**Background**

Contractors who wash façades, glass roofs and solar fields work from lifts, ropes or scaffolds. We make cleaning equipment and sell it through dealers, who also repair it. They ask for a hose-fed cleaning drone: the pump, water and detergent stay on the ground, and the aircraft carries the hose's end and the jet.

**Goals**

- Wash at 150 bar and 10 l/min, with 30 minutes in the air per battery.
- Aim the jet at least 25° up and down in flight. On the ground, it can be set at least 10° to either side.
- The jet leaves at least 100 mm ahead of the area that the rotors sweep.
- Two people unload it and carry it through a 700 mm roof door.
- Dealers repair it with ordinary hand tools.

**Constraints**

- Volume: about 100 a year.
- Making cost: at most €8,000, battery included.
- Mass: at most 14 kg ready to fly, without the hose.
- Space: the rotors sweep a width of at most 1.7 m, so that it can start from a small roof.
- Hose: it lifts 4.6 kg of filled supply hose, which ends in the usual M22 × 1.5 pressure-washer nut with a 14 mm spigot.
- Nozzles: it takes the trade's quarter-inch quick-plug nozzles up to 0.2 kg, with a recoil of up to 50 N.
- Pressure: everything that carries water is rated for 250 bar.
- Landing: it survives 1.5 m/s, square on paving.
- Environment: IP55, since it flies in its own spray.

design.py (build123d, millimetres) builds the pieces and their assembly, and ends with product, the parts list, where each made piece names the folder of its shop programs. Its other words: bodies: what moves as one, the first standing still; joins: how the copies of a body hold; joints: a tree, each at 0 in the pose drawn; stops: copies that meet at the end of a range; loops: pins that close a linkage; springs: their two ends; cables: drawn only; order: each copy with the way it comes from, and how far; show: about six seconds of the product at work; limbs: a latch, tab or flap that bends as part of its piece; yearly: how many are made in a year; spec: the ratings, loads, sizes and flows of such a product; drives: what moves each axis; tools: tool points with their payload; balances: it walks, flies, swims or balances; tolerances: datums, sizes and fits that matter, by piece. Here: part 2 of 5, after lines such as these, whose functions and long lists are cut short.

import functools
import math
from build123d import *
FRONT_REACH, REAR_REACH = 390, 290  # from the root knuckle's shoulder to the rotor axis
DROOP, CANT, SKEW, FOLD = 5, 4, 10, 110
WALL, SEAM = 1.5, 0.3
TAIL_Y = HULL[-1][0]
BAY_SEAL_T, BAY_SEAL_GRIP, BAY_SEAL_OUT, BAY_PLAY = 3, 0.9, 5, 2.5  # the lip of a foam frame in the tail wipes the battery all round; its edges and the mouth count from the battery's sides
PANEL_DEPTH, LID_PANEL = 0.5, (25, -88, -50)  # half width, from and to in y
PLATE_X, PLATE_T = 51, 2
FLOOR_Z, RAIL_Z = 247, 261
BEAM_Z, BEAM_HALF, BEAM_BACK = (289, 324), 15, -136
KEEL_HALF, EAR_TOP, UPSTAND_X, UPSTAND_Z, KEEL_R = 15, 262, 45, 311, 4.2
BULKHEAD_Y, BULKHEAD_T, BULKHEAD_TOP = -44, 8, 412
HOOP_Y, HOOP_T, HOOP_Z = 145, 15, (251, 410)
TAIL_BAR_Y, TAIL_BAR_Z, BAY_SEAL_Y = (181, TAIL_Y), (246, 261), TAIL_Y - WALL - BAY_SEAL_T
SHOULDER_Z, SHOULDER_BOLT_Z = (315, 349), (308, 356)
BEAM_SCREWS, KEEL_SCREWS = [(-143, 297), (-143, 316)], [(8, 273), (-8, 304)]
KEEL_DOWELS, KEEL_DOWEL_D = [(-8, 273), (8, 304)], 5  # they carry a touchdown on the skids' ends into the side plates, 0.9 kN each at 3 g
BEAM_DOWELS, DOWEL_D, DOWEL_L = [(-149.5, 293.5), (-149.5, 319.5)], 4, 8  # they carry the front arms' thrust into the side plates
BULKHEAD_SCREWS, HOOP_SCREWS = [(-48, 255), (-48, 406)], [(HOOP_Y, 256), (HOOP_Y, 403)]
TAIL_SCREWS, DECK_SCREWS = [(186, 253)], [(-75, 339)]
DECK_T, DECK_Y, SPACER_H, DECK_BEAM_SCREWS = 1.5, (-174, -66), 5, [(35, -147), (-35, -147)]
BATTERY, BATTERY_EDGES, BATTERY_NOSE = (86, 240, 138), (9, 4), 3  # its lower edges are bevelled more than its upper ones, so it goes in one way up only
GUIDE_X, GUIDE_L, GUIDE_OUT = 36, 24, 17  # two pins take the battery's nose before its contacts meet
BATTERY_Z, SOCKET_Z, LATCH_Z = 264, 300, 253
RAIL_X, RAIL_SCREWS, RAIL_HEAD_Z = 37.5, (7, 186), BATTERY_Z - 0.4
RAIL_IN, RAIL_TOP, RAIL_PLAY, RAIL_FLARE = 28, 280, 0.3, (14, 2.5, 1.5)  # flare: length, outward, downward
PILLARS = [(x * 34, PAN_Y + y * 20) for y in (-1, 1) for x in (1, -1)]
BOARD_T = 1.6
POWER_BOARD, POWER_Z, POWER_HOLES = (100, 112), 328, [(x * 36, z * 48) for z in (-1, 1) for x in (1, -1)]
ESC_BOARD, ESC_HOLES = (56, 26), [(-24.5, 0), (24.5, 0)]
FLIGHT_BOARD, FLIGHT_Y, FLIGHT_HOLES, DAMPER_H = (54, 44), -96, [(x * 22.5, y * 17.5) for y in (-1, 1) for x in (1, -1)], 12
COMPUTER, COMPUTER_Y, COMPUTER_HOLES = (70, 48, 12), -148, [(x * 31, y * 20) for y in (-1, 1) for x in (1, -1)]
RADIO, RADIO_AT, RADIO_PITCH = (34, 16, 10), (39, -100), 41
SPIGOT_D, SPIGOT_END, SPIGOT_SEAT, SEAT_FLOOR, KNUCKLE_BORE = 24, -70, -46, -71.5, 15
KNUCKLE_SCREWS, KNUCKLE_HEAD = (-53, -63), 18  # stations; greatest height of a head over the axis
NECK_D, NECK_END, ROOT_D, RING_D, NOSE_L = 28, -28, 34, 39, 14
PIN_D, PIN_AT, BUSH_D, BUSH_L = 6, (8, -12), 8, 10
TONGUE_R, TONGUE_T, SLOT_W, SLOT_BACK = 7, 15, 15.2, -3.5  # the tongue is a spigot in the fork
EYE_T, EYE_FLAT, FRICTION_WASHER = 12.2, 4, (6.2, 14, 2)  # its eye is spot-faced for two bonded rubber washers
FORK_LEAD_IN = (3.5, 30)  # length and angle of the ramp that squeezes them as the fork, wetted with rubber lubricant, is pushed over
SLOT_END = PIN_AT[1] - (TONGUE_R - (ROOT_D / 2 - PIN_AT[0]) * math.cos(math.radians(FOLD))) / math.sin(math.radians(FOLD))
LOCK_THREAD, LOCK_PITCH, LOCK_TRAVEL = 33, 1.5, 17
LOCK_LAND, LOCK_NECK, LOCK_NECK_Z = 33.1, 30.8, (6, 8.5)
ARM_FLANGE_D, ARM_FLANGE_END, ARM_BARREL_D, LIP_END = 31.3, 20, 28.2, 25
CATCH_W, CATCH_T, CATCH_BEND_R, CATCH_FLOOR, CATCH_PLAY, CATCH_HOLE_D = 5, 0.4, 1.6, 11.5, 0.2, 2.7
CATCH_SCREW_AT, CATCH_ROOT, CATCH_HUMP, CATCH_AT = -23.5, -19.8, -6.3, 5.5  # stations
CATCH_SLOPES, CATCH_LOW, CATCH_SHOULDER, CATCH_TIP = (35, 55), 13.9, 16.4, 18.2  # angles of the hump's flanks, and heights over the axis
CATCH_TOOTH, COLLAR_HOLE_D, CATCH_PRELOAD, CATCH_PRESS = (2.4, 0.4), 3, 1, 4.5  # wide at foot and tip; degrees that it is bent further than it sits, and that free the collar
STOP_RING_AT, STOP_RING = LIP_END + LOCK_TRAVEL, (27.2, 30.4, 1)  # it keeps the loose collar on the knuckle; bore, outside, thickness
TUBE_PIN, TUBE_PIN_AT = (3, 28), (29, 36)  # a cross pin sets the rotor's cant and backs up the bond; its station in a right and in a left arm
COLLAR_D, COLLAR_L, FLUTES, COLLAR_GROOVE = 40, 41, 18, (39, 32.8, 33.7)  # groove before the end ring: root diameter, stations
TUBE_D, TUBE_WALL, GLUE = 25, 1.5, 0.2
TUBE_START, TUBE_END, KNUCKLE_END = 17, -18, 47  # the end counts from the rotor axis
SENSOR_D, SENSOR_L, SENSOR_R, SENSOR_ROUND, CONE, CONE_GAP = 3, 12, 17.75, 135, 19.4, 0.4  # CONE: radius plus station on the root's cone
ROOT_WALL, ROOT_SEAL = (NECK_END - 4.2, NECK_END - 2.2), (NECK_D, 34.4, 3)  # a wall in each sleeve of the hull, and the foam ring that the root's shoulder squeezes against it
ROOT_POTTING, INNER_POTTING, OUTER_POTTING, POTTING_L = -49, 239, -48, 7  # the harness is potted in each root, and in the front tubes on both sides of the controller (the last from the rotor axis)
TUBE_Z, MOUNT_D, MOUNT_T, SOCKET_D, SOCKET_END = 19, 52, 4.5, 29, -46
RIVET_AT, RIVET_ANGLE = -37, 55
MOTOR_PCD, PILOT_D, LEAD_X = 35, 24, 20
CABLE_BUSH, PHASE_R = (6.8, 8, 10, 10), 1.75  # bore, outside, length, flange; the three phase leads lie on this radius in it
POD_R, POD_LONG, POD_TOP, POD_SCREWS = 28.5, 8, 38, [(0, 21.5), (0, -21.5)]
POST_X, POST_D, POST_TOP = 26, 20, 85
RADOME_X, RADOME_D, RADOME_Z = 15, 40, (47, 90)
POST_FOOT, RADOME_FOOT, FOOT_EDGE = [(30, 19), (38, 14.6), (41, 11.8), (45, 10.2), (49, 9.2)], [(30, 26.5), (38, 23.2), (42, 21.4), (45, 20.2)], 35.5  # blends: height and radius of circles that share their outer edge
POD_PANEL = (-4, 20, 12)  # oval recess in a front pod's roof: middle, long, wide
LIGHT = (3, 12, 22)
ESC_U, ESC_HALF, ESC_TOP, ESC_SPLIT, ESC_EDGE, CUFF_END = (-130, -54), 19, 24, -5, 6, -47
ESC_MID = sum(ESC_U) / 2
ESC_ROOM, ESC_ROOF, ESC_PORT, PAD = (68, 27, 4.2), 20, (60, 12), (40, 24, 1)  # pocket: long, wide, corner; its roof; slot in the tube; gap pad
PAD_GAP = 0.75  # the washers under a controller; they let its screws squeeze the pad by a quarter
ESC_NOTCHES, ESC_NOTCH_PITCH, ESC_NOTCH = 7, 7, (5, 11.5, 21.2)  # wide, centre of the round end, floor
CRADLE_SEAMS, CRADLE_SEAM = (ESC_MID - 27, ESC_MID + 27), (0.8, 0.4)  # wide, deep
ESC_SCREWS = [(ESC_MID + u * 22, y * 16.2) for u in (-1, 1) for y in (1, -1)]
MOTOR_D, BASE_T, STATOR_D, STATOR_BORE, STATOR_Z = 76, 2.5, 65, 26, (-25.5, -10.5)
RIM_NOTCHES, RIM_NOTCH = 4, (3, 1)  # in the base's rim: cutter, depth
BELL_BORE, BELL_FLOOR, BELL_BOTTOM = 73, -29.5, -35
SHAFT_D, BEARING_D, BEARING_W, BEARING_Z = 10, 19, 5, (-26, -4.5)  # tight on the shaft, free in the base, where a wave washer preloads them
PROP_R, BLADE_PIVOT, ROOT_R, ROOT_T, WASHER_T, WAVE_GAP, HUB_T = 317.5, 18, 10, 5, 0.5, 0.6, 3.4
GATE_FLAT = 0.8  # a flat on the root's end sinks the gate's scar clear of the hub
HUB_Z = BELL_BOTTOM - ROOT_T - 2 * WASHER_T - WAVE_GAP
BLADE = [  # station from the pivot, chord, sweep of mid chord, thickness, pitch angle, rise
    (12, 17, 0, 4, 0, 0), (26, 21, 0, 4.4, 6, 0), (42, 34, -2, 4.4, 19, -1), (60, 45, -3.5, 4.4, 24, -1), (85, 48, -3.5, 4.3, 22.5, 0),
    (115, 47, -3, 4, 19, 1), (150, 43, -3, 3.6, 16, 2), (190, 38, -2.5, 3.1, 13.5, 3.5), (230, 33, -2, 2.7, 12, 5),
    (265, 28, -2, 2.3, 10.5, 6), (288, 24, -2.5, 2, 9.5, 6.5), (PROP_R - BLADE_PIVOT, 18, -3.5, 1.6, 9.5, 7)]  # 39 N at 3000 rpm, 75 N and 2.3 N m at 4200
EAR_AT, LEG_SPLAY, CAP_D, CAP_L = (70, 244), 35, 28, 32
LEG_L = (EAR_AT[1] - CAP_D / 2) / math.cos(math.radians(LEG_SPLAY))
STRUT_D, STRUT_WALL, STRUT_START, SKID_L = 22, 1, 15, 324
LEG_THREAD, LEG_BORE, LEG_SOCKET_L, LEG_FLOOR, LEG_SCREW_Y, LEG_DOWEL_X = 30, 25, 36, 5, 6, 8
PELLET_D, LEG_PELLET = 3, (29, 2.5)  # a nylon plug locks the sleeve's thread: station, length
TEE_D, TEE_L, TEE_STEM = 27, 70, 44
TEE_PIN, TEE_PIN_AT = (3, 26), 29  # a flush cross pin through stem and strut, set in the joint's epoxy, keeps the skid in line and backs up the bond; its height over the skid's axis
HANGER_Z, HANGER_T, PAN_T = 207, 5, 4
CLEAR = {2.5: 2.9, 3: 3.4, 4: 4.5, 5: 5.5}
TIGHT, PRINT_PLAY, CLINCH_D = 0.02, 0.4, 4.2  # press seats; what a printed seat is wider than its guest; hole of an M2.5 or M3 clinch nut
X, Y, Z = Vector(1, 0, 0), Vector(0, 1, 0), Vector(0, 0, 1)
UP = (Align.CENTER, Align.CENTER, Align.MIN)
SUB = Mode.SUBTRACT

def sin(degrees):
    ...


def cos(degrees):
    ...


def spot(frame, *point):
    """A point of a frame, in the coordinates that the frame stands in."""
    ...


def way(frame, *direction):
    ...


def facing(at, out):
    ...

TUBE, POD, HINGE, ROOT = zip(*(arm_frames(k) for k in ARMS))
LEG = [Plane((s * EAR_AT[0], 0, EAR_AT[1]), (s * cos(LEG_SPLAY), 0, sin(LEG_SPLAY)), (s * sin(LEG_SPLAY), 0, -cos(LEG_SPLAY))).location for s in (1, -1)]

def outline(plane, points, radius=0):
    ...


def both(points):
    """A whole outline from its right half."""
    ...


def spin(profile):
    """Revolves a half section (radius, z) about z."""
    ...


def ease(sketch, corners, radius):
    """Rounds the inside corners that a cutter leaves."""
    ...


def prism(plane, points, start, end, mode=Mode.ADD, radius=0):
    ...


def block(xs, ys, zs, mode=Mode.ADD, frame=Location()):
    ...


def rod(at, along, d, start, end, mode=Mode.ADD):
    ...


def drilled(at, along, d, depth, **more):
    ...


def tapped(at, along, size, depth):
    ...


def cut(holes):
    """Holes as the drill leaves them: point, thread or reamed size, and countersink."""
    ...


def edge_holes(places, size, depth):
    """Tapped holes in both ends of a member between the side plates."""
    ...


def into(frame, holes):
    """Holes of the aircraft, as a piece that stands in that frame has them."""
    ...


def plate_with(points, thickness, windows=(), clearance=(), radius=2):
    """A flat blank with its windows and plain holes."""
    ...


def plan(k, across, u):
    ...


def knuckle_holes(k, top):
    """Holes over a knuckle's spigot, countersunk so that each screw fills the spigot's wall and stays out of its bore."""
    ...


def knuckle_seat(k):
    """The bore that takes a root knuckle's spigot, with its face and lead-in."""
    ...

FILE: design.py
BEAM_PLAN = both([plan(0, -BEAM_HALF, -80), plan(0, -BEAM_HALF, SPIGOT_SEAT + 2), plan(0, BEAM_HALF - 2, SPIGOT_SEAT + 2), (PLATE_X, -156), (PLATE_X, BEAM_BACK), (38, BEAM_BACK), (27, -145)])
BEAM_HOLES = (edge_holes(BEAM_SCREWS, 4, 7) + knuckle_holes(0, BEAM_Z[1]) + knuckle_holes(1, BEAM_Z[1]) + [tapped((x, y, BEAM_Z[1]), -Z, 3, 6.5) for x, y in DECK_BEAM_SCREWS]
              + [drilled((s * PLATE_X, y, z), X * -s, DOWEL_D - 0.2, DOWEL_L - 1, ream=DOWEL_D - TIGHT) for s in (1, -1) for y, z in BEAM_DOWELS])
CORNER_R = 6.2
BEAM_POCKET = (26, -167, (294, 319))  # half width, floor, from and to in z


def make_front_beam():
    half, floor, (low, high) = BEAM_POCKET
    with BuildPart() as beam:
        with BuildSketch(Plane.XY.offset(BEAM_Z[0])) as blank:
            Polygon(*BEAM_PLAN, align=None)
            ease(blank, [BEAM_PLAN[n] for n in (0, 3, 6, -7, -4, -1)], CORNER_R)
        extrude(amount=BEAM_Z[1] - BEAM_Z[0])
        prism(Plane.XZ, both([(half, low), (half, high)]), -BEAM_BACK, -floor, SUB, 6.5)
        for k in (0, 1):
            knuckle_seat(k)
        cut(BEAM_HOLES)
    return beam.part


SHOULDER_X, SHOULDER_Y, FLANGE_T = PLATE_X + PLATE_T, (126, 163), 6
SHOULDER_PLAN = [(SHOULDER_X, SHOULDER_Y[0]), (SHOULDER_X + FLANGE_T + 2, SHOULDER_Y[0]), plan(2, BEAM_HALF, SPIGOT_SEAT + 2), plan(2, 0.5 - BEAM_HALF, SPIGOT_SEAT + 2), (SHOULDER_X + FLANGE_T + 2, SHOULDER_Y[1]), (SHOULDER_X, SHOULDER_Y[1])]
SHOULDER_HOLES = knuckle_holes(2, SHOULDER_Z[1]) + [drilled((SHOULDER_X, HOOP_Y, z), X, CLEAR[5], FLANGE_T + 0.5) for z in SHOULDER_BOLT_Z]
SHOULDER_WAY = (333, 14, 154, 75)  # cable way: height, width, end in y, floor in x


@functools.cache
def make_right_shoulder():
    z, wide, end, floor = SHOULDER_WAY
    with BuildPart() as shoulder:
        with BuildSketch(Plane.XY.offset(SHOULDER_Z[0])) as blank:
            Polygon(*SHOULDER_PLAN, align=None)
            ease(blank, [SHOULDER_PLAN[4]], CORNER_R)
        extrude(amount=SHOULDER_Z[1] - SHOULDER_Z[0])
        block((SHOULDER_X, SHOULDER_X + FLANGE_T), SHOULDER_Y, (SHOULDER_BOLT_Z[0] - 7, SHOULDER_BOLT_Z[1] + 7))
        with BuildSketch(Plane.YZ.offset(SHOULDER_X)):
            with Locations((end - 25, z)):
                SlotCenterToCenter(50, wide)
        extrude(amount=floor - SHOULDER_X, mode=SUB)
        knuckle_seat(2)
        cut(SHOULDER_HOLES)
    return shoulder.part


def make_left_shoulder():
    return mirror(make_right_shoulder(), Plane.YZ)


def ear(across, u):
    p = spot(LEG[0], across, 0, u)
    return p.X, p.Z


EAR_HALF = 16
KEEL_SECTION = both([ear(-EAR_HALF, (ear(-EAR_HALF, 0)[1] - FLOOR_Z) / cos(LEG_SPLAY)), ear(-EAR_HALF, 0), ear(EAR_HALF, 0), ear(EAR_HALF, (ear(EAR_HALF, 0)[1] - EAR_TOP) / cos(LEG_SPLAY)),
                     (PLATE_X, EAR_TOP), (PLATE_X, UPSTAND_Z), (UPSTAND_X, UPSTAND_Z), (UPSTAND_X, RAIL_Z)])
KEEL_HOLES = (edge_holes(KEEL_SCREWS, 4, 7.5) + [tapped(spot(leg, 0, s * LEG_SCREW_Y, 0), way(leg, 0, 0, -1), 5, 10) for leg in LEG for s in (1, -1)]
              + [tapped((x, y, FLOOR_Z), Z, 4, 16) for x, y in PILLARS[2:]] + [tapped((s * RAIL_X, RAIL_SCREWS[0], RAIL_Z), -Z, 3, 7) for s in (1, -1)]
              + [drilled((s * PLATE_X, y, z), X * -s, KEEL_DOWEL_D - 0.2, DOWEL_L, ream=KEEL_DOWEL_D - TIGHT) for s in (1, -1) for y, z in KEEL_DOWELS])


def make_keel():
    with BuildPart() as keel:
        with BuildSketch(Plane.XZ) as section:
            Polygon(*KEEL_SECTION, align=None)
            fillet([v for v in section.vertices() if abs(v.Y - FLOOR_Z) < 0.01 or (round(abs(v.X)), round(v.Y)) in ((UPSTAND_X, RAIL_Z), (PLATE_X, EAR_TOP))], KEEL_R)
        extrude(amount=KEEL_HALF, both=True)
        cut(KEEL_HOLES)
    return keel.part


BULKHEAD = Plane.XZ.offset(-BULKHEAD_Y).location
BULKHEAD_OUTLINE = both([(PLATE_X, FLOOR_Z), (PLATE_X, 264), (40, 270), (40, 392), (PLATE_X, 400), (PLATE_X, BULKHEAD_TOP)])
BULKHEAD_WINDOWS = [both([(27, 256), (32, 272), (32, 398), (29, 405)])]
BULKHEAD_HOLES = into(BULKHEAD, edge_holes(BULKHEAD_SCREWS[:1], 4, 7) + edge_holes(BULKHEAD_SCREWS[1:], 4, 7) + [tapped((x, y, FLOOR_Z), Z, 4, 12) for x, y in PILLARS[:2]]
                      + [tapped((x, BULKHEAD_Y - BULKHEAD_T, POWER_Z + z), Y, 3, BULKHEAD_T + 1.5) for x, z in POWER_HOLES]
                      + [drilled((s * GUIDE_X, BULKHEAD_Y, SOCKET_Z), -Y, DOWEL_D - 0.2, BULKHEAD_T + 2, ream=DOWEL_D - TIGHT) for s in (1, -1)])


def make_bulkhead():
    with BuildPart() as bulkhead:
        plate_with(BULKHEAD_OUTLINE, BULKHEAD_T, BULKHEAD_WINDOWS, radius=1)
        cut(BULKHEAD_HOLES)
    return bulkhead.part


HOOP = Plane.XZ.offset(-HOOP_Y - HOOP_T / 2).location
HOOP_WINDOW_Z = (RAIL_Z, BATTERY_Z + BATTERY[2] + 0.5)
HOOP_HOLES = into(HOOP, edge_holes(HOOP_SCREWS[:1], 4, 7) + edge_holes([(HOOP_Y, z) for z in SHOULDER_BOLT_Z], 5, 9.5) + edge_holes(HOOP_SCREWS[1:], 4, 7))
HOOP_IN = BATTERY[0] / 2 + 2 * RAIL_PLAY  # above the rails the legs are thicker: they carry the rear arms' lift
HOOP_WINDOW = both([(UPSTAND_X, HOOP_WINDOW_Z[0]), (UPSTAND_X, RAIL_TOP + 2), (HOOP_IN, RAIL_TOP + 6), (HOOP_IN, HOOP_WINDOW_Z[1])])
HOOP_LEAD_IN = (37, HOOP_WINDOW_Z[1] - 2, 5.5)  # for the battery's nose, as a 90 degree cutter leaves it: half length, centre line, depth of the point


def make_hoop():
    half, line, deep = HOOP_LEAD_IN
    with BuildPart() as hoop:
        prism(Plane.XY, both([(PLATE_X, HOOP_Z[0]), (PLATE_X, HOOP_Z[1])]), 0, HOOP_T, radius=2)
        prism(Plane.XY, HOOP_WINDOW, -1, HOOP_T + 1, SUB, 3.5)
        prism(Plane.YZ, [(line - deep, 0), (line + deep, 0), (line, deep)], -half, half, SUB)
        with Locations((half, line), (-half, line)):
            Cone(deep, 0, deep, align=UP, mode=SUB)
        cut(HOOP_HOLES)
    return hoop.part


# The latch is a sprung bolt: the battery's nose rides over its ramp, and it rises behind the battery's tail. Sizes count from the middle of the tail bar's face
LATCH_HALF, LATCH_T, LATCH_PLAY, LATCH_TRAVEL, LATCH_PIN_X, LATCH_SCREW_X = 12, 12, 0.3, 6, 8, 21
LATCH_FOOT, LATCH_TIP, LATCH_TONGUE, LATCH_FLOOR = -19, BATTERY_Z - LATCH_Z + 5, (24, 7, 9), -25.5  # thumb tongue: end, underside, top at its end
LATCH_SPRING = (7, 0.7, 19)  # outside, wire, fitted length
TAIL_BAR_HOLES = (edge_holes(TAIL_SCREWS, 4, 7) + [tapped((s * RAIL_X, RAIL_SCREWS[1], RAIL_Z), -Z, 3, 7) for s in (1, -1)]
                  + [tapped((s * LATCH_SCREW_X, TAIL_Y, LATCH_Z), -Y, 4, 10) for s in (1, -1)] + [drilled((LATCH_PIN_X, TAIL_Y, LATCH_Z), -Y, 2.8, 11.5, ream=3 - TIGHT)])


def make_tail_bar():
    with BuildPart() as bar:
        block((-PLATE_X, PLATE_X), TAIL_BAR_Y, TAIL_BAR_Z)
        block((-PLATE_X, PLATE_X), (BAY_SEAL_Y, BAY_SEAL_Y + BAY_SEAL_T), (BATTERY_Z - BAY_SEAL_OUT, RAIL_Z), SUB)  # for the sill of the bay's seal
        cut(TAIL_BAR_HOLES)
    return bar.part


def bay_section(y, wider=0, lower=0):
    """The room that a rail leaves the battery."""
    side, floor, bevel = BATTERY[0] / 2 + RAIL_PLAY + wider, BATTERY_Z - lower, BATTERY_EDGES[0]
    return outline(Plane.XZ.offset(-y), [(0, floor), (side - bevel, floor), (side, floor + bevel), (side, RAIL_TOP + 5), (0, RAIL_TOP + 5)])


@functools.cache
def make_right_rail():
    (long, wider, lower), back, end = RAIL_FLARE, UPSTAND_X - 0.2, BAY_SEAL_Y - 0.1
    with BuildPart() as rail:
        prism(Plane.XZ, [(RAIL_IN, RAIL_Z), (back - 4.4, RAIL_Z), (back, RAIL_Z + 4.4), (back, RAIL_TOP), (RAIL_IN, RAIL_TOP)], -end, -BULKHEAD_Y - 0.5)
        block((RAIL_IN, back + wider), (end - long - 2, end), (RAIL_Z, RAIL_TOP))
        loft([bay_section(BULKHEAD_Y), bay_section(end - long), bay_section(end, wider, lower)], ruled=True, mode=SUB)
        cut([drilled((RAIL_X, y, RAIL_HEAD_Z), -Z, CLEAR[3], 5, countersink=6.7) for y in RAIL_SCREWS])
        for y in RAIL_SCREWS:
            rod((RAIL_X, y, RAIL_HEAD_Z), Z, 7.4, 0.3, 12, SUB)
        rod((UPSTAND_X, *KEEL_SCREWS[0]), -X, 5, 0, 3, SUB)  # room for the screw's tip
    return rail.part


def make_left_rail():
    return mirror(make_right_rail(), Plane.YZ)


LATCH = Pos(0, TAIL_Y, LATCH_Z)
LATCH_SPRING_AT, LATCH_EAR_T = (0, LATCH_PLAY + LATCH_T / 2, LATCH_FLOOR), 4


def make_latch():
    (end, under, top), front, back = LATCH_TONGUE, LATCH_PLAY, LATCH_PLAY + LATCH_T
    with BuildPart() as latch:
        prism(Plane.YZ, [(front, LATCH_FOOT), (back, LATCH_FOOT), (back, under), (end, under), (end, top), (front + 1.5, LATCH_TIP), (front, LATCH_TIP)], -LATCH_HALF, LATCH_HALF, radius=0.5)
        rod(LATCH_SPRING_AT, Z, LATCH_SPRING[0] + 0.8, 0, LATCH_SPRING[2], SUB)
        with BuildSketch(Plane.XZ):  # the pin in this groove ends the bolt's travel
            with Locations((LATCH_PIN_X, LATCH_TRAVEL / 2)):
                SlotOverall(LATCH_TRAVEL + 3, 3 + 2 * PRINT_PLAY, rotation=90)
        extrude(amount=-front - 3, mode=SUB)
    return latch.part


def make_latch_housing():
    half, back, mouth = LATCH_HALF + LATCH_PLAY, LATCH_T + 2 * LATCH_PLAY, LATCH_TONGUE[1] - LATCH_TRAVEL - 0.5
    with BuildPart() as housing:
        prism(Plane.XY, both([(half + 3, -2), (half + 3, back + 4)]), LATCH_FLOOR - 2, mouth, radius=2)
        block((-half - 4, half + 4), (-3, 0), (TAIL_BAR_Z[0] - LATCH_Z - 0.5, mouth), SUB)
        with BuildSketch(Plane.XZ):
            SlotCenterToCenter(2 * LATCH_SCREW_X, 13)
            with Locations((LATCH_SCREW_X, 0), (-LATCH_SCREW_X, 0)):
                Circle(CLEAR[4] / 2, mode=SUB)
        extrude(amount=-LATCH_EAR_T)
        block((-half, half), (0, back), (LATCH_FLOOR, LATCH_TIP), SUB)
        rod(LATCH_SPRING_AT, -Z, 4, -1, 3, SUB)  # drain
    return housing.part


def make_latch_spring():
    outside, wire, long = LATCH_SPRING
    return plain_tube(outside, wire, 0, long)


DECK_Z = BEAM_Z[1] + SPACER_H
DECK_TOP, DECK_FLANGE_Y, DECK_FLANGE_H, DECK_BEND_R = DECK_Z + DECK_T, (-84, DECK_Y[1]), 15, 1.5
DECK_WINDOWS = [both([(24, -162), (24, -134)]), both([(15, -110), (15, -82)])]
COMPUTER_SCREWS = [(x, COMPUTER_Y + y) for x, y in COMPUTER_HOLES]
RADIO_SCREWS = [(RADIO_AT[0], RADIO_AT[1] + s * RADIO_PITCH / 2) for s in (1, -1)]
DECK_NUTS = [(x, FLIGHT_Y + y) for x, y in FLIGHT_HOLES] + RADIO_SCREWS + COMPUTER_SCREWS
DECK_CLEARANCE = [(p, CLEAR[3]) for p in DECK_BEAM_SCREWS] + [(p, CLINCH_D) for p in DECK_NUTS]
DECK_EDGE = PLATE_X - DECK_T - DECK_BEND_R
DECK_OUTLINE = both([(36, DECK_Y[0]), (DECK_EDGE - 2, -156), (DECK_EDGE - 2, DECK_FLANGE_Y[0]), (DECK_EDGE, DECK_FLANGE_Y[0]), (DECK_EDGE, DECK_Y[1])])


def make_deck():
    with BuildPart() as deck:
        prism(Plane.XY, DECK_OUTLINE, DECK_Z, DECK_TOP)
        for s in (1, -1):
            with BuildSketch(Plane.XZ.offset(-DECK_FLANGE_Y[1])):
                with Locations((s * DECK_EDGE, DECK_TOP + DECK_BEND_R)):
                    Circle(DECK_BEND_R + DECK_T)
                    Circle(DECK_BEND_R, mode=SUB)
                with Locations((s * (DECK_EDGE + 5), DECK_TOP + DECK_BEND_R - 5)):
                    Rectangle(10, 10, mode=Mode.INTERSECT)
            extrude(amount=DECK_FLANGE_Y[1] - DECK_FLANGE_Y[0])
            block((s * (PLATE_X - DECK_T), s * PLATE_X), DECK_FLANGE_Y, (DECK_TOP + DECK_BEND_R, DECK_Z + DECK_FLANGE_H))
        for window in DECK_WINDOWS:
            prism(Plane.XY, window, DECK_Z - 1, DECK_TOP + 1, SUB, 4)
        for at, d in DECK_CLEARANCE:
            rod((*at, DECK_Z), Z, d, -1, 3, SUB)
        for y, z in DECK_SCREWS:
            rod((0, y, z), X, CLINCH_D, -PLATE_X - 1, PLATE_X + 1, SUB)
    return deck.part

# ================================================================ Arm hinge
ROOT_PROFILE = [(KNUCKLE_BORE / 2, SPIGOT_END), (SPIGOT_D / 2 - 1.02, SPIGOT_END), (SPIGOT_D / 2 - 0.02, SPIGOT_END + 1), (SPIGOT_D / 2 - 0.02, SPIGOT_SEAT), (NECK_D / 2 - 0.5, SPIGOT_SEAT), (NECK_D / 2, SPIGOT_SEAT + 0.5),
                (NECK_D / 2, NECK_END), (ROOT_D / 2 - 0.3, NECK_END), (ROOT_D / 2, NECK_END + 0.3), (ROOT_D / 2, -2.4), (ROOT_D / 2 + 0.4, -2), (RING_D / 2, -2), (RING_D / 2, CONE - RING_D / 2),
                (LOCK_LAND / 2, CONE - LOCK_LAND / 2), (LOCK_LAND / 2, LOCK_NECK_Z[0]), (LOCK_NECK / 2, LOCK_NECK_Z[0]), (LOCK_NECK / 2, LOCK_NECK_Z[1]),
                (LOCK_THREAD / 2, LOCK_NECK_Z[1]), (LOCK_THREAD / 2, NOSE_L - 0.9), (LOCK_THREAD / 2 - 0.9, NOSE_L), (KNUCKLE_BORE / 2, NOSE_L)]
PIN_FLAT, SENSOR = 13, Rot(0, 0, SENSOR_ROUND) * facing((SENSOR_R, 0, CONE - SENSOR_R), (-1, 0, -1))
ROOT_HOLES = [drilled((PIN_AT[0], PIN_FLAT, PIN_AT[1]), -Y, PIN_D - 0.2, 2 * PIN_FLAT + 5, ream=PIN_D - TIGHT), drilled(SENSOR.position, way(SENSOR, 0, 0, 1), SENSOR_D + 0.1, SENSOR_L + 2),
              *[tapped((0, s * CATCH_FLOOR, CATCH_SCREW_AT), Y * -s, 2.5, 5) for s in (1, -1)], *[tapped((0, s * SPIGOT_D / 2, u), Y * -s, 4, 6) for s in (1, -1) for u in KNUCKLE_SCREWS]]


def make_root_knuckle():
    """One piece for right and left arms: it has a seat for the catch in each cheek, and the lower one is used."""
    long, angle = FORK_LEAD_IN
    with BuildPart() as root:
        spin(ROOT_PROFILE)
        for start, high, taper in ((SLOT_END, 50, 0), (NOSE_L - long, long + 1, -angle)):
            with BuildSketch(Plane.XY.offset(start)):
                with Locations((SLOT_BACK + 20, 0)):
                    SlotCenterToCenter(40, SLOT_W)
            extrude(amount=high, taper=taper, mode=SUB)
        block((PIN_AT[0], 25), (-25, 25), (NOSE_L - 2, NOSE_L), SUB)  # relief for the folding arm's shoulder
        for s in (1, -1):
            with BuildSketch(Plane((0, s * CATCH_FLOOR, (CATCH_SCREW_AT + CATCH_AT) / 2), Z, Y * s)):
                SlotCenterToCenter(CATCH_AT - CATCH_SCREW_AT, CATCH_W + 2 * CATCH_PLAY)
            extrude(amount=RING_D / 2, mode=SUB)
        rod((PIN_AT[0], PIN_FLAT, PIN_AT[1]), Y, 8, 0, 6, SUB)
        cut(ROOT_HOLES)
    return root.part


CATCH_FOOT = CATCH_FLOOR + CATCH_T / 2
CATCH_CREST = CATCH_FOOT + (CATCH_HUMP - CATCH_ROOT) * sin(CATCH_SLOPES[0]) / cos(CATCH_SLOPES[0])
CATCH_LINE = [(CATCH_FOOT, CATCH_SCREW_AT - CATCH_W / 2), (CATCH_FOOT, CATCH_ROOT), (CATCH_CREST, CATCH_HUMP), (CATCH_LOW, CATCH_HUMP + (CATCH_CREST - CATCH_LOW) * cos(CATCH_SLOPES[1]) / sin(CATCH_SLOPES[1])),
              (CATCH_LOW, CATCH_AT), (CATCH_TIP, CATCH_AT)]  # the strip's middle: height over the axis, station
CATCH_END = [(CATCH_W / 2, CATCH_SHOULDER), (CATCH_TOOTH[0] / 2, CATCH_SHOULDER), (CATCH_TOOTH[0] / 2, CATCH_TIP), (CATCH_TOOTH[0] / 2 - CATCH_TOOTH[1], CATCH_TIP), (-CATCH_TOOTH[0] / 2, CATCH_SHOULDER), (-CATCH_W / 2, CATCH_SHOULDER)]


def make_lock_catch():
    """Its shoulders press on the collar's bore. Its tooth is square to a collar that unscrews, and a ramp to one that is tightened."""
    with BuildPart() as catch:
        with BuildSketch(Plane.YZ):
            with BuildLine():
                FilletPolyline(*CATCH_LINE, radius=CATCH_BEND_R + CATCH_T / 2)
            trace(line_width=CATCH_T)
        extrude(amount=CATCH_W / 2, both=True)
        prism(Plane.XY, [*CATCH_END, (-CATCH_W, CATCH_SHOULDER), (-CATCH_W, CATCH_TIP + 1), (CATCH_W, CATCH_TIP + 1), (CATCH_W, CATCH_SHOULDER)], CATCH_AT - 1, CATCH_AT + 1, SUB)
        with BuildSketch(Plane((0, CATCH_FLOOR, CATCH_SCREW_AT), Z, Y)):
            Rectangle(CATCH_W, 2 * CATCH_W, align=(Align.MAX, Align.CENTER))
            Circle(CATCH_W / 2, mode=SUB)
            Circle(CATCH_HOLE_D / 2)
        extrude(amount=CATCH_T, mode=SUB)
    return catch.part


STOP_GROOVE = (STOP_RING_AT, STOP_RING_AT + STOP_RING[2] + 0.1)
ARM_PROFILE = [(0, PIN_AT[1] - TONGUE_R), (ARM_FLANGE_D / 2, PIN_AT[1] - TONGUE_R), (ARM_FLANGE_D / 2, ARM_FLANGE_END), (ARM_BARREL_D / 2, ARM_FLANGE_END),
               (ARM_BARREL_D / 2, STOP_GROOVE[0]), (STOP_RING[0] / 2, STOP_GROOVE[0]), (STOP_RING[0] / 2, STOP_GROOVE[1]), (ARM_BARREL_D / 2, STOP_GROOVE[1]), (ARM_BARREL_D / 2, KNUCKLE_END - 0.8), (ARM_BARREL_D / 2 - 0.4, KNUCKLE_END),
               ((TUBE_D + GLUE) / 2 + 0.5, KNUCKLE_END), ((TUBE_D + GLUE) / 2, KNUCKLE_END - 0.5), ((TUBE_D + GLUE) / 2, TUBE_START), (0, TUBE_START)]
HARNESS_WAY = (-4.8, 11)  # off centre, diameter
ARM_HOLES = [drilled((PIN_AT[0], EYE_T / 2, PIN_AT[1]), -Y, BUSH_D - 0.2, EYE_T + 2, ream=BUSH_D), drilled((HARNESS_WAY[0], 0, TUBE_START), -Z, HARNESS_WAY[1], 4),
             *[drilled((0, ARM_BARREL_D / 2, u), -Y, TUBE_PIN[0] - 0.2, ARM_BARREL_D + 1.5, ream=TUBE_PIN[0] - TIGHT) for u in TUBE_PIN_AT]]


def make_arm_knuckle():
    t, u = PIN_AT
    with BuildPart() as knuckle:
        spin(ARM_PROFILE)
        with BuildPart(mode=Mode.INTERSECT):
            block((-20, 20), (-20, 20), (NOSE_L, KNUCKLE_END))
            block((t - TONGUE_R, t + TONGUE_R), (-TONGUE_T / 2, TONGUE_T / 2), (u, NOSE_L))
            rod((t, 0, u), Y, 2 * TONGUE_R, -TONGUE_T / 2, TONGUE_T / 2)
        for s in (1, -1):
            rod((t, 0, u), Y * s, FRICTION_WASHER[1] + 0.4, EYE_T / 2, TONGUE_T, SUB)
            block((-20, 20), (s * EYE_T / 2, s * TONGUE_T), (u - TONGUE_R, u + EYE_FLAT), SUB)
        cut(ARM_HOLES)
    return knuckle.part


COLLAR_MOUTH, COLLAR_STEP, COLLAR_THREAD, FLUTE_Z, FLUTE_D, FLUTE_DEPTH = 0.5, 36, (7.5, 16), (3.5, 32), 8, 0.9
COLLAR_BORE, COLLAR_CORE, COLLAR_LIP, COLLAR_SKIRT = LOCK_LAND + 0.1, LOCK_THREAD - 1.05 * LOCK_PITCH, ARM_BARREL_D + 0.1, 32
COLLAR_PROFILE = [(CONE + CONE_GAP - COLLAR_MOUTH, COLLAR_MOUTH), (COLLAR_D / 2 - 0.3, COLLAR_MOUTH), (COLLAR_D / 2, COLLAR_MOUTH + 0.3), (COLLAR_D / 2, COLLAR_GROOVE[1]), (COLLAR_GROOVE[0] / 2, COLLAR_GROOVE[1]),
                  (COLLAR_GROOVE[0] / 2, COLLAR_GROOVE[2]), (COLLAR_D / 2, COLLAR_GROOVE[2]), (COLLAR_D / 2, COLLAR_STEP - 1), (COLLAR_D / 2 - 1, COLLAR_STEP), (COLLAR_D / 2 - 1.5, COLLAR_STEP),
                  (COLLAR_D / 2 - 1.5, COLLAR_L - 1), (COLLAR_D / 2 - 2.5, COLLAR_L), (COLLAR_SKIRT / 2, COLLAR_L), (COLLAR_SKIRT / 2, LIP_END), (COLLAR_LIP / 2, LIP_END), (COLLAR_LIP / 2, ARM_FLANGE_END),
                  (COLLAR_CORE / 2, ARM_FLANGE_END), (COLLAR_CORE / 2, COLLAR_THREAD[1]), (LOCK_THREAD / 2, COLLAR_THREAD[1]), (LOCK_THREAD / 2, COLLAR_THREAD[0]), (COLLAR_BORE / 2, COLLAR_THREAD[0]),
                  (COLLAR_BORE / 2, CONE + CONE_GAP - COLLAR_BORE / 2)]
COLLAR_HOLES = [drilled(out * (COLLAR_D / 2 - FLUTE_DEPTH) + Z * CATCH_AT, -out, COLLAR_HOLE_D, 3.5) for out in (Vector(cos(a), sin(a)) for a in range(0, 360, 360 // FLUTES))]  # for the catch, one in the floor of each flute


def make_lock_collar():
    with BuildPart() as collar:
        spin(COLLAR_PROFILE)
        with BuildSketch(Plane.XY.offset(FLUTE_Z[0])):
            with PolarLocations(COLLAR_D / 2 - FLUTE_DEPTH + FLUTE_D / 2, FLUTES):
                Circle(FLUTE_D / 2)
        extrude(amount=FLUTE_Z[1] - FLUTE_Z[0], mode=SUB)
        cut(COLLAR_HOLES)
    return collar.part


def make_root_seal():
    return ring(*ROOT_SEAL)


def rivet_ways():
    return [Vector(0, s * sin(RIVET_ANGLE), cos(RIVET_ANGLE)) for s in (1, -1)]


def arm_tube(reach, pair):
    """Its rivet and pin holes are drilled in one jig; the same tube serves a right and a left arm."""
    with BuildPart() as tube:
        rod((0, 0, 0), X, TUBE_D, TUBE_START - reach, TUBE_END)
        rod((0, 0, 0), X, TUBE_D - 2 * TUBE_WALL, -reach, 0, SUB)
        for out in rivet_ways():
            rod((RIVET_AT, 0, 0), out, 3.3, 0, TUBE_D, SUB)
        for k, u in zip(pair, TUBE_PIN_AT):
            rod((u - reach, 0, 0), way(TUBE[k].inverse() * HINGE[k], 0, 1, 0), TUBE_PIN[0] + 0.1, -TUBE_D, TUBE_D, SUB)
    return tube.part


def make_front_tube():
    with BuildPart() as tube:
        add(arm_tube(FRONT_REACH, (0, 1)))
        with BuildSketch():  # for the motor controller's leads and capacitors
            with Locations((ESC_MID, 0)):
                SlotOverall(*ESC_PORT)
        extrude(amount=TUBE_D, mode=SUB)
        rod((INNER_POTTING - 2 - FRONT_REACH, 0, 0), -Z, 3, 0, TUBE_D, SUB)  # drains what comes in at the hinge
    return tube.part


def make_rear_tube():
    return arm_tube(REAR_REACH, (2, 3))


# ================================================================ Pod
SOCKET = Pos(0, 0, TUBE_Z) * Rot(0, DROOP, 0)  # the tube's frame, seen from the pod
MOTOR_SCREWS = [(MOTOR_PCD / 2 * cos(a), MOTOR_PCD / 2 * sin(a)) for a in (45, 135, 225, 315)]
BLOCK_X, ROUND_FROM, FOOT_R = (SOCKET_END - 2, -17.5), -27, 3.2
MOUNT_TOP = TUBE_Z + SOCKET_D / 2 - SOCKET_END * sin(DROOP) + 0.5
MOUNT_HOLES = ([drilled((x, y, MOUNT_T), -Z, CLEAR[4], MOUNT_T + 0.5) for x, y in MOTOR_SCREWS] + [tapped((x, y, MOUNT_T), -Z, 3, MOUNT_T + 1.5) for x, y in POD_SCREWS]
               + [drilled((LEAD_X, 0, MOUNT_T), -Z, CABLE_BUSH[1], MOUNT_T + 0.5)])
RIVET_HOLES = [drilled(spot(SOCKET, RIVET_AT, 0, 0) + way(SOCKET, *out) * (SOCKET_D / 2), -way(SOCKET, *out), 3.3, 3) for out in rivet_ways()]


def make_motor_mount():
    half = SOCKET_D / 2
    with BuildPart() as mount:
        block(BLOCK_X, (-half, half), (0, MOUNT_TOP))
        with BuildSketch(Plane(SOCKET * Plane.YZ.location).offset(-60)):
            Rectangle(60, 80)
            Circle(half - 0.01, mode=SUB)
        extrude(amount=60 + ROUND_FROM, mode=SUB)
        with BuildSketch(Plane(SOCKET * Plane.YZ.location).offset(-60)):
            Rectangle(60, 40, align=(Align.CENTER, Align.MIN))
            Circle(half - 0.01, mode=SUB)
        extrude(amount=60, mode=SUB)
        block((-60, SOCKET_END), (-30, 30), (-30, 30), SUB, SOCKET)
        with BuildSketch() as foot:
            Circle(MOUNT_D / 2)
            with Locations((BLOCK_X[1] - 4, 0)):
                Rectangle(8, SOCKET_D)
            ease(foot, [(-math.sqrt(MOUNT_D ** 2 - SOCKET_D ** 2) / 2, s * half) for s in (1, -1)], FOOT_R)
            Circle(PILOT_D / 2, mode=SUB)
        extrude(amount=MOUNT_T)
        with BuildPart(mode=Mode.PRIVATE) as seat:
            bore = (TUBE_D + GLUE) / 2
            spin([(0, SOCKET_END - 1), (bore + 1.5, SOCKET_END - 1), (bore, SOCKET_END + 0.5), (bore, TUBE_END + 4), (0, TUBE_END + 4)])
        add(SOCKET * Plane.YZ.location * seat.part, mode=SUB)
        cut(MOUNT_HOLES + RIVET_HOLES)
    return mount.part


HOOD_R = SOCKET_D / 2 + 1.9


def pod_body(wall, post):
    """A pod cover's outside, or with a wall the room in it."""
    with BuildPart() as pod:
        with BuildSketch(Plane.XY.offset(0.4 - wall)):
            with Locations((POD_LONG / 2, 0)):
                SlotCenterToCenter(POD_LONG, 2 * (POD_R - wall))
        extrude(amount=POD_TOP - 0.4)
        fillet(pod.edges().group_by(Axis.Z)[-1], 8 - wall)
        with BuildPart(mode=Mode.PRIVATE) as mast:
            if post:
                r, top = POST_D / 2 - wall, POST_TOP - wall
                spin([(0, POD_TOP - 12), (r + 0.3, POD_TOP - 12), (r + 0.3, POD_TOP + 3), (r - 0.3, POD_TOP + 12), (r - 0.3, top - 1), (r - 1.3, top), (0, top)])
            else:
                r, top = RADOME_D / 2 + 1.2 - wall, RADOME_Z[0] - wall
                spin([(0, POD_TOP - 12), (r, POD_TOP - 12), (r, top - 1), (r - 1, top), (0, top)])
        add(Pos(POST_X if post else RADOME_X, 0, 0) * mast.part)
    return pod.part


def pod_cover(post):
    add(pod_body(0, post))
    foot = []
    for z, r in POST_FOOT if post else RADOME_FOOT:
        with BuildSketch(Plane((FOOT_EDGE - r, 0, z))) as circle:
            Circle(r)
        foot.append(circle.sketch)
    loft(foot)
    with BuildSketch(Plane(SOCKET * Plane.YZ.location).offset(SOCKET_END)) as hood:
        Circle(HOOD_R)
        with Locations((0, -20 - 4)):
            Rectangle(40, 40, mode=SUB)
    extrude(hood.sketch, 30)
    add(pod_body(WALL, post), mode=SUB)
    rod(SOCKET.position, way(SOCKET, 1, 0, 0), SOCKET_D + 0.6, -60, -14, SUB)
    block((-60, -14), (-SOCKET_D / 2 - 0.4, SOCKET_D / 2 + 0.4), (-30, 0), SUB, SOCKET)
    for out in rivet_ways():
        rod(spot(SOCKET, RIVET_AT, 0, 0), way(SOCKET, *out), 8.5, 0, 25, SUB)
    for x, y in POD_SCREWS:
        rod((x, y, MOUNT_T), Z, 8.6, 0, POD_TOP - MOUNT_T - 2.5)
        rod((x, y, MOUNT_T), Z, 6.2, 1.7, POD_TOP, SUB)
        rod((x, y, MOUNT_T), Z, CLEAR[3], -1, 3, SUB)
    end = POD_LONG + POD_R
    block((end - 5, end + 1), (-(LIGHT[1] + PRINT_PLAY) / 2, (LIGHT[1] + PRINT_PLAY) / 2), (3, 3 + LIGHT[2] + PRINT_PLAY), SUB)


def make_front_pod_cover():
    with BuildPart() as cover:
        pod_cover(True)
        with BuildSketch(Plane((POD_PANEL[0], 0, POD_TOP))):
            SlotOverall(*POD_PANEL[1:])
        extrude(amount=-PANEL_DEPTH, mode=SUB)
        rod((POST_X, 0, POST_TOP - WALL), -Z, 11, -0.5, 12)  # socket of the radio antenna
        rod((POST_X, 0, POST_TOP - WALL), -Z, 8 + PRINT_PLAY, 0, 13, SUB)
    return cover.part


def make_rear_pod_cover():
    with BuildPart() as cover:
        pod_cover(False)
        rod((RADOME_X, 0, RADOME_Z[0]), Z, RADOME_D - 2 * WALL - PRINT_PLAY, 0, 4)  # spigot of the radome
        rod((RADOME_X, 0, RADOME_Z[0]), Z, RADOME_D - 4 * WALL - PRINT_PLAY, 0, 5, SUB)
        rod((RADOME_X, 0, RADOME_Z[0]), Z, 12, -3, 1, SUB)
    return cover.part


def make_radome():
    r, high = RADOME_D / 2, RADOME_Z[1] - RADOME_Z[0]
    with BuildPart() as radome:
        spin([(r - WALL, 0), (r, 0), (r, 5), (r - 0.8, high), (0, high), (0, high - WALL), (r - 2.5 - WALL, high - WALL), (r - 0.8 - WALL, high - 3.2), (r - WALL, 5)])
        fillet(radome.edges().group_by(Axis.Z)[-1], 3)
    return radome.part


CLAMP_GAP, GASKET_T = 0.7, 1  # between cover and cradle, which their screws draw onto the tube
COVER_FOOT, ESC_END_HALF = ESC_SPLIT + CLAMP_GAP, SOCKET_D / 2 + 1
ESC_BOARD_Z = ESC_ROOF - PAD_GAP - BOARD_T
ESC_STATIONS = [(ESC_U[0], ESC_END_HALF), (ESC_U[0] + ESC_EDGE, ESC_HALF), (ESC_U[1] - ESC_EDGE, ESC_HALF), (ESC_U[1], ESC_END_HALF)]
ESC_PLAN = [*[(u, -half) for u, half in ESC_STATIONS], *ESC_STATIONS[::-1]]
ESC_NOTCH_U = [ESC_MID + (n - (ESC_NOTCHES - 1) / 2) * ESC_NOTCH_PITCH for n in range(ESC_NOTCHES)]
COVER_HOLES = [tapped((u, y, COVER_FOOT), Z, 2.5, 7) for u, y in ESC_SCREWS] + [tapped((ESC_MID + u, y, ESC_TOP), -Z, 2.5, ESC_TOP - ESC_ROOF + 1.2) for u, y in ESC_HOLES]


def make_controller_cover():
    """A closed aluminium cap in the rotor's inflow: the board lies against its roof, and its whole outside is the heat sink."""
    wide, inner, floor = ESC_NOTCH
    with BuildPart() as cover:
        prism(Plane.XY, ESC_PLAN, COVER_FOOT, ESC_TOP - ESC_EDGE)
        extrude(cover.faces().sort_by(Axis.Z)[-1], ESC_EDGE, taper=45)
        with BuildSketch(Plane.XY.offset(COVER_FOOT)):
            with Locations((ESC_MID, 0)):
                RectangleRounded(*ESC_ROOM)
        extrude(amount=ESC_ROOF - COVER_FOOT, mode=SUB)
        with BuildSketch(Plane.YZ.offset(ESC_U[0])):
            with Locations((0, -TUBE_D / 2)):
                SlotCenterToCenter(TUBE_D, TUBE_D, rotation=90)
        extrude(amount=ESC_U[1] - ESC_U[0], mode=SUB)
        with BuildSketch(Plane.XY.offset(floor)):
            with Locations(*[(u, s * (inner + 5)) for u in ESC_NOTCH_U for s in (1, -1)]):
                SlotCenterToCenter(10, wide, rotation=90)
        extrude(amount=ESC_TOP - floor, mode=SUB)
        cut(COVER_HOLES)
    return cover.part


def make_controller_cradle():
    low = -SOCKET_D / 2
    with BuildPart() as cradle:
        for u, half in ESC_STATIONS:
            with BuildSketch(Plane.YZ.offset(u)) as section:
                Polygon(*both([(half - 7, low), (half, low + 7), (half, ESC_SPLIT)]), align=None)
                fillet([v for v in section.vertices() if v.Y < ESC_SPLIT - 1], 2.5)
        loft(ruled=True)
        for u in CRADLE_SEAMS:
            with BuildSketch(Plane.YZ.offset(u)):
                Rectangle(3 * ESC_HALF, 3 * ESC_HALF)
                offset(outline(Plane.XY, both([(ESC_HALF - 7, low), (ESC_HALF, low + 7), (ESC_HALF, ESC_TOP)]), 2.5), -CRADLE_SEAM[1], mode=SUB)
            extrude(amount=CRADLE_SEAM[0] / 2, both=True, mode=SUB)
        rod((0, 0, 0), X, SOCKET_D - 0.4, ESC_U[1] - 1, CUFF_END)
        block((ESC_U[1] - 2, ESC_U[1] + SEAM), (-ESC_HALF, ESC_HALF), (ESC_SPLIT, ESC_TOP), SUB)
        rod((0, 0, 0), X, TUBE_D, ESC_U[0] - 1, ESC_U[1], SUB)
        rod((0, 0, 0), X, TUBE_D + PRINT_PLAY, ESC_U[1] - 1, CUFF_END + 1, SUB)
        for u, y in ESC_SCREWS:
            rod((u, y, ESC_SPLIT), -Z, CLEAR[2.5], -1, 4, SUB)
            rod((u, y, ESC_SPLIT), -Z, 4.9, 2.2, 12, SUB)
    return cradle.part


def make_controller_gasket():
    """One of the two strips that close the seam between cover, cradle and tube; as thick as it stands free."""
    inner = math.sqrt((TUBE_D / 2) ** 2 - ESC_SPLIT ** 2)
    with BuildPart() as gasket:
        with BuildSketch():
            Polygon((ESC_U[1] - ESC_MID, inner), *[(u - ESC_MID, half) for u, half in ESC_STATIONS[::-1]], (ESC_U[0] - ESC_MID, inner), align=None)
            with Locations(*[(u - ESC_MID, y) for u, y in ESC_SCREWS[::2]]):
                Circle(CLEAR[2.5] / 2, mode=SUB)
        extrude(amount=GASKET_T)
    return gasket.part


def comb(width, base, high, fins, fin):
    """A heat sink's section."""
    pitch = (width - fin) / (fins - 1)
    points = [(-width / 2, 0), (width / 2, 0)]
    for n in range(fins):
        x = width / 2 - n * pitch
        points += [(x, base)] * (n > 0) + [(x, high), (x - fin, high)] + [(x - fin, base)] * (n < fins - 1)
    return points


# ================================================================ Motor and propeller
SEAT_R, RACE_R = STATOR_BORE / 2 - 0.03, (BEARING_D + 0.01) / 2
BASE_PROFILE = [(BEARING_D / 2 + 0.4, 1.5), (PILOT_D / 2 - 0.53, 1.5), (PILOT_D / 2 - 0.03, 1), (PILOT_D / 2 - 0.03, 0), (MOTOR_D / 2 - 0.6, 0), (MOTOR_D / 2, -0.6), (MOTOR_D / 2, -BASE_T), (BELL_BORE / 2 - 0.6, -BASE_T),
                (BELL_BORE / 2 - 0.6, -BASE_T - 1.2), (21.5, -BASE_T - 1.2), (21.5, -6), (15, -6), (15, STATOR_Z[1]), (SEAT_R, STATOR_Z[1]), (SEAT_R, BEARING_Z[0] + 0.5), (SEAT_R - 0.5, BEARING_Z[0]),
                (BEARING_D / 2 + 0.4, BEARING_Z[0]), (RACE_R, BEARING_Z[0] + 0.4), (RACE_R, BEARING_Z[0] + BEARING_W), (8.3, BEARING_Z[0] + BEARING_W), (8.3, BEARING_Z[1] - WAVE_GAP), (RACE_R, BEARING_Z[1] - WAVE_GAP), (RACE_R, 1.1)]
BASE_HOLES = [tapped((x, y, 0), -Z, 4, 7.5) for x, y in MOTOR_SCREWS] + [drilled((LEAD_X, 0, 0), -Z, CABLE_BUSH[1] + 0.5, 6.5)]


def make_motor_base():
    with BuildPart() as base:
        spin(BASE_PROFILE)
        with BuildSketch():
            with PolarLocations(MOTOR_D / 2 - RIM_NOTCH[1] + RIM_NOTCH[0], RIM_NOTCHES):
                SlotOverall(2 * RIM_NOTCH[0], RIM_NOTCH[0])
        extrude(amount=-BASE_T, mode=SUB)
        cut(BASE_HOLES)
    return base.part


BELL_TOP, BELL_GROOVE, STUB_D = -BASE_T - 0.7, (-10.5, -9), 12
BELL_PROFILE = [(BELL_BORE / 2, BELL_TOP), (MOTOR_D / 2, BELL_TOP), (MOTOR_D / 2, BELL_GROOVE[1]), (MOTOR_D / 2 - 0.5, BELL_GROOVE[1]), (MOTOR_D / 2 - 0.5, BELL_GROOVE[0]), (MOTOR_D / 2, BELL_GROOVE[0]), (MOTOR_D / 2, -27),
                (MOTOR_D / 2 - 0.6, -27), (MOTOR_D / 2 - 4.4, -31), (26.5, -31), (24.5, BELL_BOTTOM), (STUB_D / 2, BELL_BOTTOM), (STUB_D / 2, BELL_FLOOR - 0.5), (STUB_D / 2 + 0.5, BELL_FLOOR), (32.5, BELL_FLOOR),
                (35.5, -26.5), (35.5, STATOR_Z[0]), (BELL_BORE / 2, STATOR_Z[0])]
BELL_HOLES = [tapped((s * BLADE_PIVOT, 0, BELL_BOTTOM), Z, 5, 7.5) for s in (1, -1)] + [drilled((30 * cos(a), 30 * sin(a), -31), Z, 5, 1.6) for a in range(15, 360, 30)]


def make_motor_bell():
    with BuildPart() as bell:
        spin(BELL_PROFILE)
        cut(BELL_HOLES)
    return bell.part


SHAFT_TOP, SHAFT_BOTTOM = BEARING_Z[1] + BEARING_W, BELL_BOTTOM + 0.3
SHAFT_PROFILE = [(0, SHAFT_TOP), (SHAFT_D / 2 - 0.5, SHAFT_TOP), (SHAFT_D / 2 + 0.003, SHAFT_TOP - 0.5), (SHAFT_D / 2 + 0.003, BEARING_Z[0]), (6.3, BEARING_Z[0]), (6.3, BELL_FLOOR + 2), (8, BELL_FLOOR + 2), (8, BELL_FLOOR),
                 (STUB_D / 2 + 0.015, BELL_FLOOR), (STUB_D / 2 + 0.015, SHAFT_BOTTOM + 0.6), (STUB_D / 2 - 0.4, SHAFT_BOTTOM), (0, SHAFT_BOTTOM)]
SHAFT_HOLES = [tapped((0, 0, SHAFT_TOP), -Z, 5, 9), tapped((0, 0, SHAFT_BOTTOM), Z, 5, 9.5)]


def make_motor_shaft():
    with BuildPart() as shaft:
        spin(SHAFT_PROFILE)
        cut(SHAFT_HOLES)
    return shaft.part


BRIDGE = (BLADE_PIVOT - ROOT_R - 0.2, 15)  # half sizes; a folded blade lies against its flank
HUB_HOLES = [drilled((0, 0, BELL_BOTTOM), -Z, CLEAR[5], 13.5), *[drilled((s * BLADE_PIVOT, 0, HUB_Z), -Z, 5.8, HUB_T + 2, ream=6.03) for s in (1, -1)]]


def make_propeller_hub():
    with BuildPart() as hub:
        with BuildSketch(Plane.XY.offset(HUB_Z - HUB_T)) as foot:
            Polygon(*both([(BRIDGE[0] + 2, -BRIDGE[1] - 1), (BLADE_PIVOT + 8, -6), (BLADE_PIVOT + 8, 6), (BRIDGE[0] + 2, BRIDGE[1] + 1)]), align=None)
            fillet(foot.vertices(), 6)
        extrude(amount=HUB_T)
        with BuildSketch(Plane.XY.offset(HUB_Z)):
            RectangleRounded(2 * BRIDGE[0], 2 * BRIDGE[1], 1)
        extrude(amount=BELL_BOTTOM - HUB_Z)
        cut(HUB_HOLES)
    return hub.part


def blade_plane(row):
    x, _, sweep, _, angle, rise = row
    return Plane((x, sweep, rise), (0, cos(angle), sin(angle)), X)


def blade_section(row):
    """A thin cambered section, round at the root; its trailing edge keeps a land."""
    x, chord, _, thick, _, _ = row
    blunt = max(0, 1 - (x - BLADE[0][0]) / 40)
    land, points = 0.35 + 0.5 * blunt, []
    for n in range(-8, 9):
        back = (1 - cos(n * 22.5)) / 2
        foil = 2.6 * math.sqrt(back) * (1 - back) * (1 - blunt) + 2 * math.sqrt(back * (1 - back)) * blunt
        share = 0.5 + math.copysign(0.25, n) * (1 - blunt) * min(1, 4 * math.sqrt(back))
        points.append((chord * (0.5 - back), math.copysign((thick - 0.8 * land) * share * foil + land * back, n)))
    with BuildSketch(blade_plane(row)) as section:
        with BuildLine():
            Spline(*points)
            Line(points[-1], points[0])
        make_face()
    return section.sketch


@functools.cache
def make_anticlockwise_blade():
    """The sense is that seen from above."""
    with BuildPart() as blade:
        with BuildSketch():
            with Locations((5, 0)):
                SlotCenterToCenter(10, 2 * ROOT_R)
            with Locations((10, 0)):
                RectangleRounded(20, 2 * ROOT_R, 4)
            with Locations((-ROOT_R, 0)):
                Rectangle(2 * GATE_FLAT, 2 * ROOT_R, mode=SUB)
        extrude(amount=ROOT_T / 2, both=True, taper=1)
        loft([blade_section(row) for row in BLADE])
        rod((0, 0, 0), Z, 6.2, -ROOT_T, ROOT_T, SUB)
    return blade.part


def make_clockwise_blade():
    return mirror(make_anticlockwise_blade(), Plane.XZ)


# ================================================================ Legs
LEG_STEP = 22
SOCKET_PROFILE = [(0, 0), (15.8, 0), (16.5, 0.7), (16.5, LEG_STEP - 3), (13.9, LEG_STEP - 3), (13.9, LEG_STEP), (LEG_THREAD / 2, LEG_STEP), (LEG_THREAD / 2, LEG_SOCKET_L - 1), (LEG_THREAD / 2 - 1, LEG_SOCKET_L),
                  (LEG_BORE / 2 + 0.5, LEG_SOCKET_L), (LEG_BORE / 2, LEG_SOCKET_L - 0.5), (LEG_BORE / 2, LEG_FLOOR), (0, LEG_FLOOR)]
SOCKET_HOLES = [*[drilled((0, s * LEG_SCREW_Y, 0), Z, CLEAR[5], LEG_FLOOR + 0.5) for s in (1, -1)], drilled((LEG_DOWEL_X, 0, 0), Z, DOWEL_D - 0.2, LEG_FLOOR + 1.5, ream=DOWEL_D - TIGHT),
                drilled((-LEG_THREAD / 2, 0, LEG_PELLET[0]), X, PELLET_D - 0.1, LEG_PELLET[1] + 0.5)]


def make_leg_socket():
    with BuildPart() as socket:
        spin(SOCKET_PROFILE)
        cut(SOCKET_HOLES)
    return socket.part


FERRULE_FROM, FERRULE_TO, FERRULE_FLANGE = LEG_FLOOR + 0.4, 55, LEG_SOCKET_L + 2.5
FERRULE_PROFILE = [(0, FERRULE_FROM), (LEG_BORE / 2 - 0.63, FERRULE_FROM), (LEG_BORE / 2 - 0.03, FERRULE_FROM + 0.6), (LEG_BORE / 2 - 0.03, LEG_SOCKET_L), (14, LEG_SOCKET_L), (14, FERRULE_FLANGE), (12.6, FERRULE_FLANGE),
                   (12.6, FERRULE_TO), ((STRUT_D + GLUE) / 2 + 0.4, FERRULE_TO), ((STRUT_D + GLUE) / 2, FERRULE_TO - 0.4), ((STRUT_D + GLUE) / 2, STRUT_START), (0, STRUT_START)]
FERRULE_HOLES = [drilled((LEG_DOWEL_X, 0, FERRULE_FROM), Z, DOWEL_D + 0.1, 6), *[drilled((0, s * LEG_SCREW_Y, FERRULE_FROM), Z, 9.5, 5.2) for s in (1, -1)]]  # for the pin and the screws' heads


def make_leg_ferrule():
    with BuildPart() as ferrule:
        spin(FERRULE_PROFILE)
        cut(FERRULE_HOLES)
    return ferrule.part


NUT_FROM, NUT_TO = LEG_STEP - 2.4, 46
LEG_NUT_PROFILE = [(LEG_THREAD / 2, NUT_FROM), (16.5, NUT_FROM), (17, NUT_FROM + 0.5), (17, NUT_TO - 6), (15.5, NUT_TO), (12.8, NUT_TO), (12.8, FERRULE_FLANGE), (15.2, FERRULE_FLANGE), (15.2, FERRULE_FLANGE - 3), (LEG_THREAD / 2, FERRULE_FLANGE - 3)]


def make_leg_sleeve():
    with BuildPart() as sleeve:
        spin(LEG_NUT_PROFILE)
    return sleeve.part

def plain_tube(d, wall, start, end):
    with BuildPart() as tube:
        spin([(d / 2 - wall, start), (d / 2, start), (d / 2, end), (d / 2 - wall, end)])
    return tube.part


def make_leg_strut():
    with BuildPart() as strut_tube:
        add(plain_tube(STRUT_D, STRUT_WALL, STRUT_START, LEG_L - STRUT_D / 2 - 2))
        rod((0, 0, LEG_L - TEE_PIN_AT), X, TEE_PIN[0] + 0.1, -STRUT_D, STRUT_D, SUB)
    return strut_tube.part


def make_skid():
    return plain_tube(STRUT_D, STRUT_WALL, -SKID_L / 2, SKID_L / 2)


def make_tee():
    """Origin on the skid's axis; the stem points to -z."""
    with BuildPart() as tee:
        spin([(0, 0), (TEE_D / 2 - 0.2, 0), (TEE_D / 2 - 0.2, -22), (TEE_D / 2 - 0.8, -TEE_STEM), (0, -TEE_STEM)])
        with BuildSketch():
            Polygon((0, -TEE_L / 2), (TEE_D / 2 - 0.8, -TEE_L / 2), (TEE_D / 2, -16), (TEE_D / 2, 16), (TEE_D / 2 - 0.8, TEE_L / 2), (0, TEE_L / 2), align=None)
        revolve(axis=Axis.Y)
        prism(Plane.YZ, both([(25, -12), (12.5, -30)]), -1.5, 1.5)  # gussets
        rod((0, 0, 0), Y, STRUT_D + PRINT_PLAY, -TEE_L, TEE_L, SUB)
        rod((0, 0, 0), -Z, STRUT_D + PRINT_PLAY, STRUT_D / 2 + 2, TEE_STEM + 1, SUB)
        rod((0, 0, -TEE_PIN_AT), X, TEE_PIN[0] + 0.1, -TEE_D, TEE_D, SUB)
    return tee.part


CAP_PROFILE = [(0, 3), (CAP_D / 2 - 2, 3), (CAP_D / 2, 1), (CAP_D / 2, 3 - CAP_L + 5), (CAP_D / 2 - 1.2, 3 - CAP_L), (STRUT_D / 2 - 0.5, 3 - CAP_L), (STRUT_D / 2 - 0.5, 0), (0, 0)]


def make_skid_cap():
    with BuildPart() as cap:
        spin(CAP_PROFILE)
    return cap.part


# ================================================================ Belly module
PILLAR_PROFILE = [(CLEAR[4] / 2, 0), (4.6, 0), (5, 0.4), (5, FLOOR_Z - HANGER_Z - HANGER_T - 0.4), (4.6, FLOOR_Z - HANGER_Z - HANGER_T), (CLEAR[4] / 2, FLOOR_Z - HANGER_Z - HANGER_T)]


def make_pillar():
    with BuildPart() as pillar:
        spin(PILLAR_PROFILE)
    return pillar.part
